People who own a clay garden fireplace often want to cook over its embers. They need a wire grill rack with a long handle, which goes in through the fire mouth loaded and comes out again with one gloved hand. Our customer sells the fireplaces and wants 5,000 racks a year as an accessory.

The mouth is 260 mm wide and 230 mm high. Inside, a level ledge as wide as the mouth lies 250 mm behind the lip, at the same height. The rack slides over both and rests on them, with the hand end outside.

It works at about 300 °C, with short peaks near 500 °C. It is brushed hard, washed, and often left out in the rain. Nothing may flake or rust onto food. It must lie flat and have no sharp ends.

We are a metal goods firm working in sheet, tube, bar and wire, with pressing, machining, bending and welding in house. Regular suppliers do castings, turned wood, mouldings, enamelling, plating, heat treatment and polishing.

| Need | Target or limit |
| --- | --- |
| Side clearance in the mouth, hot | 10 mm each side at least |
| Cooking area | 200 × 200 mm at least |
| Clear gap in the cooking area | 25 mm at most |
| Food, resting or lifted by the handle | 3 kg without lasting bend |
| Handle reach beyond the grid, for a 90 mm glove and space ahead of it | 175 mm at least |
| Overall length, for the carton | 600 mm at most |
| Mass | 0.75 kg at most |
| Cost ex works | €9 at most |

---

**What the lift asks for**

Resting in the fire is the easy case. If all 30 N of food sits at the middle of one bar spanning 222 mm, a 5 mm wire sees 30 × 222 / 4 / 12.3 = 135 MPa. That is in hard wire; by the handle's welds it is at most 15 × 83 / 12.3 = about 100 MPa, against the 110 MPa or so at which soft 304 yields near 500 °C.

Lifting governs. The grid becomes a cantilever from the hand, with 30 N of food and about 7 N of its own weight. I take both at the middle of the cooking area, 172.5 mm from the bar that closes the handle end of the grid. That closing bar is my datum.

**Bars across, handle on the centre line**

The grid is a U-shaped frame with its rounded nose going in first, and eleven straight bars lying across it. Bars running lengthways would take about as much wire. But if they lay on top of the nose, they would share a layer with the cross wires that hold the handle, and would have to butt against them. With all bars crosswise, every joint is a plain crossing and all bars have one length.

The handle could be the frame's own rails, drawn together behind the grid. That takes the load to the hand without welds, but it costs four shoulder bends and a closing joint on a long, awkward piece. A separate hairpin needs one bend.

A single central leg of the same wire fails: 37 N × 172.5 mm / 21.2 mm³ gives about 300 MPa at the closing bar, where the weld softens the wire towards 205 MPa. A thicker one would need a third coil and would roll in the hand when food lies off centre. Two legs halve the stress and resist the roll.

A turned wooden grip would be cooler to hold. It also adds a bought piece and its fastening, and the cook wears a glove anyway. The €9 aim decides against it.

**Two wires, and why 6 mm for the handle**

Two 6 mm legs have a section modulus of 42.4 mm³. With a 90 mm hand holding the end of the loop, the forefinger is 110 mm from the closing bar. The moment there is 37 × (172.5 + 110) = 10,450 N mm, so the legs see 246 MPa. The equivalent pull for a bench check is 52 N at the end of the loop.

In 5 mm wire the legs would see 415 MPa in the hand, which the hard wire bears, but also 36 × 172.5 / 24.5 = about 250 MPa at the closing bar, where the welds soften it towards 205 MPa. In 6 mm that falls to 37 × 172.5 / 42.4 = 150 MPa. The frame shares the handle's layer, so it takes the same wire. The bars stay at 5 mm, since 6 mm throughout would bring the rack to 0.90 kg, over the limit. That makes two coils and about 3.7 tonnes a year.

The material is stainless 304. Plating and enamel would not last under flame and a wire brush. Grade 430 is cheaper but tends to rust at the welds outdoors. Temper matters as much as grade: annealed 304 yields at about 205 MPa and would stay bent after the first full lift. I order bright cold-drawn wire, ASTM A580 condition B, with a yield of 690 MPa at least.

**Bends that hard wire will take**

This wire has only 12% elongation. For bending I allow 1.3 times that, 15.6%, which needs a centre-line radius of at least 3 / 0.156 = 19.2 mm. I use 20 mm, a stretch of 15%, for both nose corners and the loop, so one mandrel serves all three bends. The factor of 1.3 is my assumption and the margin is thin, so a trial bend in this wire must confirm the radius, or call for a larger one, before release.

**Getting the moment into the handle**

The legs pass under the closing bar and the second bar, 60 mm further in, and run on under the third to end under the fourth, at 110 mm. If they ended under the second bar, they would push up on it alone with 37 × 172.5 / 60 = 106 N, or 53 N per weld. Taking its ends as free to turn, it would see 53 × 83 / 12.3 = about 360 MPa, right beside soft welds.

The bars flex far more than the legs, so I take the legs as rigid and each bar's share as rising evenly along them. The legs then hold the closing bar down with 29 N and push up on the next three with 7, 22 and 37 N. That is 19 N per weld at most, and the fourth bar sees 19 × 81 / 12.3 = about 125 MPa.

The first bay is longer than the cooking pitch. If it were only 25 mm, the load would sit 35 mm nearer, yet the same sum would give about 180 MPa in the fourth bar.

Each leg spreads 2° from the centre line. The tips then stand 60 mm apart, against 40 mm for parallel legs, which shortens the bar's lever from leg to rail and widens the base against rolling.

The loop ends 200 mm from the closing bar, between centres. Using up the 600 mm length limit would make the handle 74 mm longer and bring the rack to about 0.76 kg, over the limit.

**Filling the mouth and spacing the bars**

The bars are 230 mm long, leaving 15 mm each side in the mouth when cold. Ten cooking bars at 25 mm pitch, the second to the eleventh, leave 20 mm gaps and make a cooking area 230 mm long. The nose lies 35 mm beyond the last bar, so that bar is welded on straight rail, clear of the corners.

The frame is 325.5 mm long overall. With the lip under the open bay by the handle, it reaches onto the ledge 250 mm behind. Frame and handle share one lower layer, so the underside slides over lip and ledge.

**Thirty crossings**

Resistance cross-wire welding suits 5,000 a year: no filler, and a simple fixture with flat electrodes. It asks for two flat layers with every crossing open above and below. There are 22 welds on the frame and eight on the handle.

The wires sink 1 mm into each other, so the grid goes from 11 mm high to 10 mm. From the weld's centre, the imprint reaches √(3² − 2²) = 2.2 mm along the bar and √(2.5² − 1.5²) = 2.0 mm along the lower wire. The bars therefore pass the rails by 1 mm, which leaves 2.5 mm of full wire beyond the centre before the rounded end starts. Rails and handle legs run on to the far side of their last bar for the same reason.

**Cutting, bending and finishing**

A CNC wire bender makes the frame with two 90° bends and the handle with one of 176°. The 55,000 bars are straightened from coil, cut and chamfered. Dedicated press dies would not pay at this volume. Tips under the bars get a 0.5 mm chamfer. After welding, the rack is pickled and electropolished; it has no closed pockets to trap acid. Nothing is bought in except wire and finishing.

**Order of assembly**

1. Lay the frame and handle in the fixture, in one plane.
2. Lay the closing bar and the next three bars on top, and weld four crossings on each.
3. Drop in the other seven bars and weld them along both rails.
4. Check flatness, straighten if needed, then finish.

**Check against the brief**

The verdicts are for the rack as modelled below.

| Target | Verdict |
| --- | --- |
| Side clearance, 10 mm | Met: 14 mm hot, after about 1.1 mm of growth across the width |
| Cooking area, 200 × 200 mm | Met: 230 × 230 mm |
| Gap, 25 mm | Met: 20 mm throughout the cooking area |
| 3 kg without lasting bend | Not met hot, at the welds: with the food centred, 246 MPa in the hand and 325 MPa by the loop alone, against 690 MPa, but the welds soften the wire locally. Where the legs see 150 MPa, soft 304 yields at about 205 MPa cold, but at about 130 MPa at 300 °C. Not met cold either with all the food on the bar nearest the nose: (30 × 285 + 7 × 172.5) / 42.4 = 230 MPa |
| Handle reach, 175 mm | Met: 200 mm |
| Length, 600 mm | Met: 526 mm |
| Mass, 0.75 kg | Met: about 0.73 kg, from 1.50 m of 6 mm wire and 2.53 m of 5 mm |
| Flat, no sharp ends | Ends met: bars rounded, tips chamfered; flatness to be tested after welding |
| No flaking or rust | No coating to flake; rust at the welds to be tested |
| Cost, €9 | Not costed; two coils, one mandrel, one bar length and no bought fittings serve it, but wire, finishing and our own work must be priced before release |

**What I accept and what stays open**

- **Soft spots at the welds.** With the food centred, the legs see 150 MPa at the closing bar, and the fourth bar about 125 MPa right at the handle's welds. Soft 304 bears both cold, but at 300 °C it yields at about 130 MPa and near 500 °C at about 110 MPa, so the hot lift stays open. With all the food on the bar nearest the nose, the legs see 230 MPa and the closing bar about 210 MPa, too much even cold. A lift test on a welded sample, cold, at 300 °C and near 500 °C, must settle this before any release. It has to show how soft the welds leave the wire and how hot the closing bar gets; but by these sums the stress there must come down further first. That takes thicker legs and thicker bars across them, with wire saved elsewhere, as only about 20 g is spare, and the model has no remedy for that yet.
- **Jolts.** A jolt of 1.5 times the full load gives about 370 MPa in the hand, and 1.5 × 37 × 372.5 / 42.4 = about 490 MPa by the loop alone, where 5 mm legs would see 820 MPa and keep a set. At the closing bar it gives about 225 MPa, which can still leave a set in wire softened to 205 MPa, even cold; the thicker legs must cover this too.
- **Spring.** I estimate that the nose drops 20 to 25 mm with 3 kg held in the hand, and about 10 mm with 1 kg. This is also to be tested.
- **Open bays.** The gap is 29.5 mm at the nose and 55 mm by the handle, so small food must stay on the cooking bars.
- **Mouth width.** The rack suits a mouth 260 mm wide. It will not enter one only 230 mm wide.

design.py (build123d, millimetres) builds the pieces and their assembly, and ends with product, the parts list, where each made piece names the folder of its shop programs. Its other words: bodies: what moves as one, the first standing still; joins: how the copies of a body hold; order: each copy with the way it comes from, and how far; carries: the load of its use; yearly: how many are made in a year; spec: the ratings, loads, sizes and flows of such a product.

FILE: design.py
from math import cos, radians, sin

from build123d import *


WIRE = 5  # cross bars
FRAME_WIRE = 6  # frame and handle; where the welds soften the legs, thick enough cold but not at 300 °C
WIDTH = 230  # over the ends of the bars
BAR_OVERHANG = 1  # past each rail, so that the whole weld lies on full wire
FRAME_LENGTH = 320  # closing bar to nose, between centres
BEND_R = 20  # centre line; one mandrel for the nose corners and the loop, wide enough for the hard wire
BAR_COUNT = 11
ANCHOR_GAP = 60  # closing bar to the first cooking bar
HANDLE_BAR_COUNT = 4  # bars welded to the handle's legs, from the closing bar on
BAR_PITCH = 25  # cooking bars
BAR_END_R = 1.5  # rounded ends; the wire machine cuts them as a chamfer tangent to this radius
HANDLE_REACH = 200  # closing bar to the end of the loop, between centres
LEG_SPREAD = 2  # degrees, each leg from the centre line
TIP_LAP = WIRE / 2  # rails and handle legs run on under their last bar to its far side
TIP_CHAMFER = 0.5  # deburred tips under the bars

RAIL_Y = (WIDTH - FRAME_WIRE) / 2 - BAR_OVERHANG
LOOP_X = BEND_R - HANDLE_REACH
LOOP_ANGLE = 180 - 2 * LEG_SPREAD
LEG_ROOT_X = LOOP_X - BEND_R * sin(radians(LEG_SPREAD))
BAR_X = [0] + [ANCHOR_GAP + i * BAR_PITCH for i in range(BAR_COUNT - 1)]
LEG_LENGTH = (BAR_X[HANDLE_BAR_COUNT - 1] + TIP_LAP - LEG_ROOT_X) / cos(radians(LEG_SPREAD))
LOWER_Z = FRAME_WIRE / 2  # frame and handle
UPPER_Z = FRAME_WIRE + WIRE / 2  # the bars sink 1 into them in welding, and are drawn just touching


def make_frame():
    """A U of wire: both rails and the nose."""
    with BuildPart() as frame:
        with BuildLine():
            FilletPolyline((-TIP_LAP, -RAIL_Y), (FRAME_LENGTH, -RAIL_Y),
                           (FRAME_LENGTH, RAIL_Y), (-TIP_LAP, RAIL_Y), radius=BEND_R)
        with BuildSketch(Plane.YZ.offset(-TIP_LAP)):
            with Locations((-RAIL_Y, 0)):
                Circle(FRAME_WIRE / 2)
        sweep()
        chamfer(frame.faces().filter_by(GeomType.PLANE).edges(), TIP_CHAMFER)
    return frame.part


def make_handle():
    """A hairpin of wire whose legs spread toward the grate."""
    with BuildPart() as handle:
        with BuildLine():
            loop = CenterArc((LOOP_X, 0), BEND_R, 90 + LEG_SPREAD, LOOP_ANGLE)
            leg = PolarLine(loop @ 0, LEG_LENGTH, LEG_SPREAD)
            PolarLine(loop @ 1, LEG_LENGTH, -LEG_SPREAD)
        with BuildSketch(Plane(leg @ 1, z_dir=leg % 1)):
            Circle(FRAME_WIRE / 2)
        sweep()
        chamfer(handle.faces().filter_by(GeomType.PLANE).edges(), TIP_CHAMFER)
    return handle.part


def make_cross_bar():
    """A straight wire with rounded ends."""
    with BuildPart() as bar:
        with BuildSketch(Plane.XZ):
            Circle(WIRE / 2)
        extrude(amount=WIDTH / 2, both=True)
        fillet(bar.edges().filter_by(GeomType.CIRCLE), BAR_END_R)
    return bar.part


if __name__ == "__main__":
    frame, handle, cross_bar = make_frame(), make_handle(), make_cross_bar()
    assembly = Compound(children=[
        Location((0, 0, LOWER_Z)) * frame,  # Frame-1
        Location((0, 0, LOWER_Z)) * handle,  # Handle-1
        *[Location((x, 0, UPPER_Z)) * cross_bar for x in BAR_X],  # Cross bar
    ])

BARS = [f"Cross bar-{i + 1}" for i in range(BAR_COUNT)]
HANDLE_BARS, RAIL_BARS = BARS[:HANDLE_BAR_COUNT], BARS[HANDLE_BAR_COUNT:]
TEMPER = ("bright cold-drawn wire, ASTM A580 type 304 condition B, not annealed: "
          "yield 690 MPa, tensile strength 860 MPa, elongation 12% at least")
STEEL = {
    "material": "stainless steel 304",  # the grade; its temper, which the handle needs, is ordered as stock
    "finish": "polished stainless steel",
}
GRAMS = 730
FOOD = 30  # newtons, both in the fire and lifted by the handle
GRIP_X = 90 - HANDLE_REACH  # forefinger of a hand 90 wide that holds the loop
FOOD_X = (BAR_X[1] + BAR_X[-1]) / 2
LIFT_MOMENT = (FOOD + round(GRAMS / 100)) * (FOOD_X - GRIP_X)  # N mm in the two legs: about 246 MPa

product = {
    "name": "Wire cooking grate with loop handle",
    "yearly": 5000,
    "pieces": {
        "Frame": {"folder": "frame", "stock": f"{FRAME_WIRE} mm {TEMPER}", **STEEL},
        "Handle": {"folder": "handle", "stock": f"{FRAME_WIRE} mm {TEMPER}", **STEEL},
        "Cross bar": {"folder": "cross_bar", "stock": f"{WIRE} mm {TEMPER}", **STEEL},
    },
    "bodies": {"grate": ["Frame-1", "Handle-1", *BARS]},
    # Resistance welds without filler, one at each of the 30 crossings.
    "joins": [[bar, "Frame-1", "weld"] for bar in BARS] + [[bar, "Handle-1", "weld"] for bar in HANDLE_BARS],
    "order": [
        {"put": ["Frame-1", "Handle-1"]},  # the welding fixture holds both until the first four bars join them
        {"put": HANDLE_BARS, "from": [0, 0, 1], "travel": 20},
        {"put": RAIL_BARS, "from": [0, 0, 1], "travel": 20},
    ],
    "carries": [{"on": BARS[1:], "newtons": FOOD}],
    "spec": {
        "size": [HANDLE_REACH + FRAME_LENGTH + FRAME_WIRE, WIDTH, FRAME_WIRE + WIRE],  # as drawn; 10 high once welded
        "grams": GRAMS,
        # A pull at the loop that bends the legs as much as lifting the loaded grate does
        "loads": [{"on": "Handle-1", "newtons": round(LIFT_MOMENT / HANDLE_REACH), "way": [0, 0, 1],
                   "at": [-HANDLE_REACH, 0, LOWER_Z]}],
    },
}
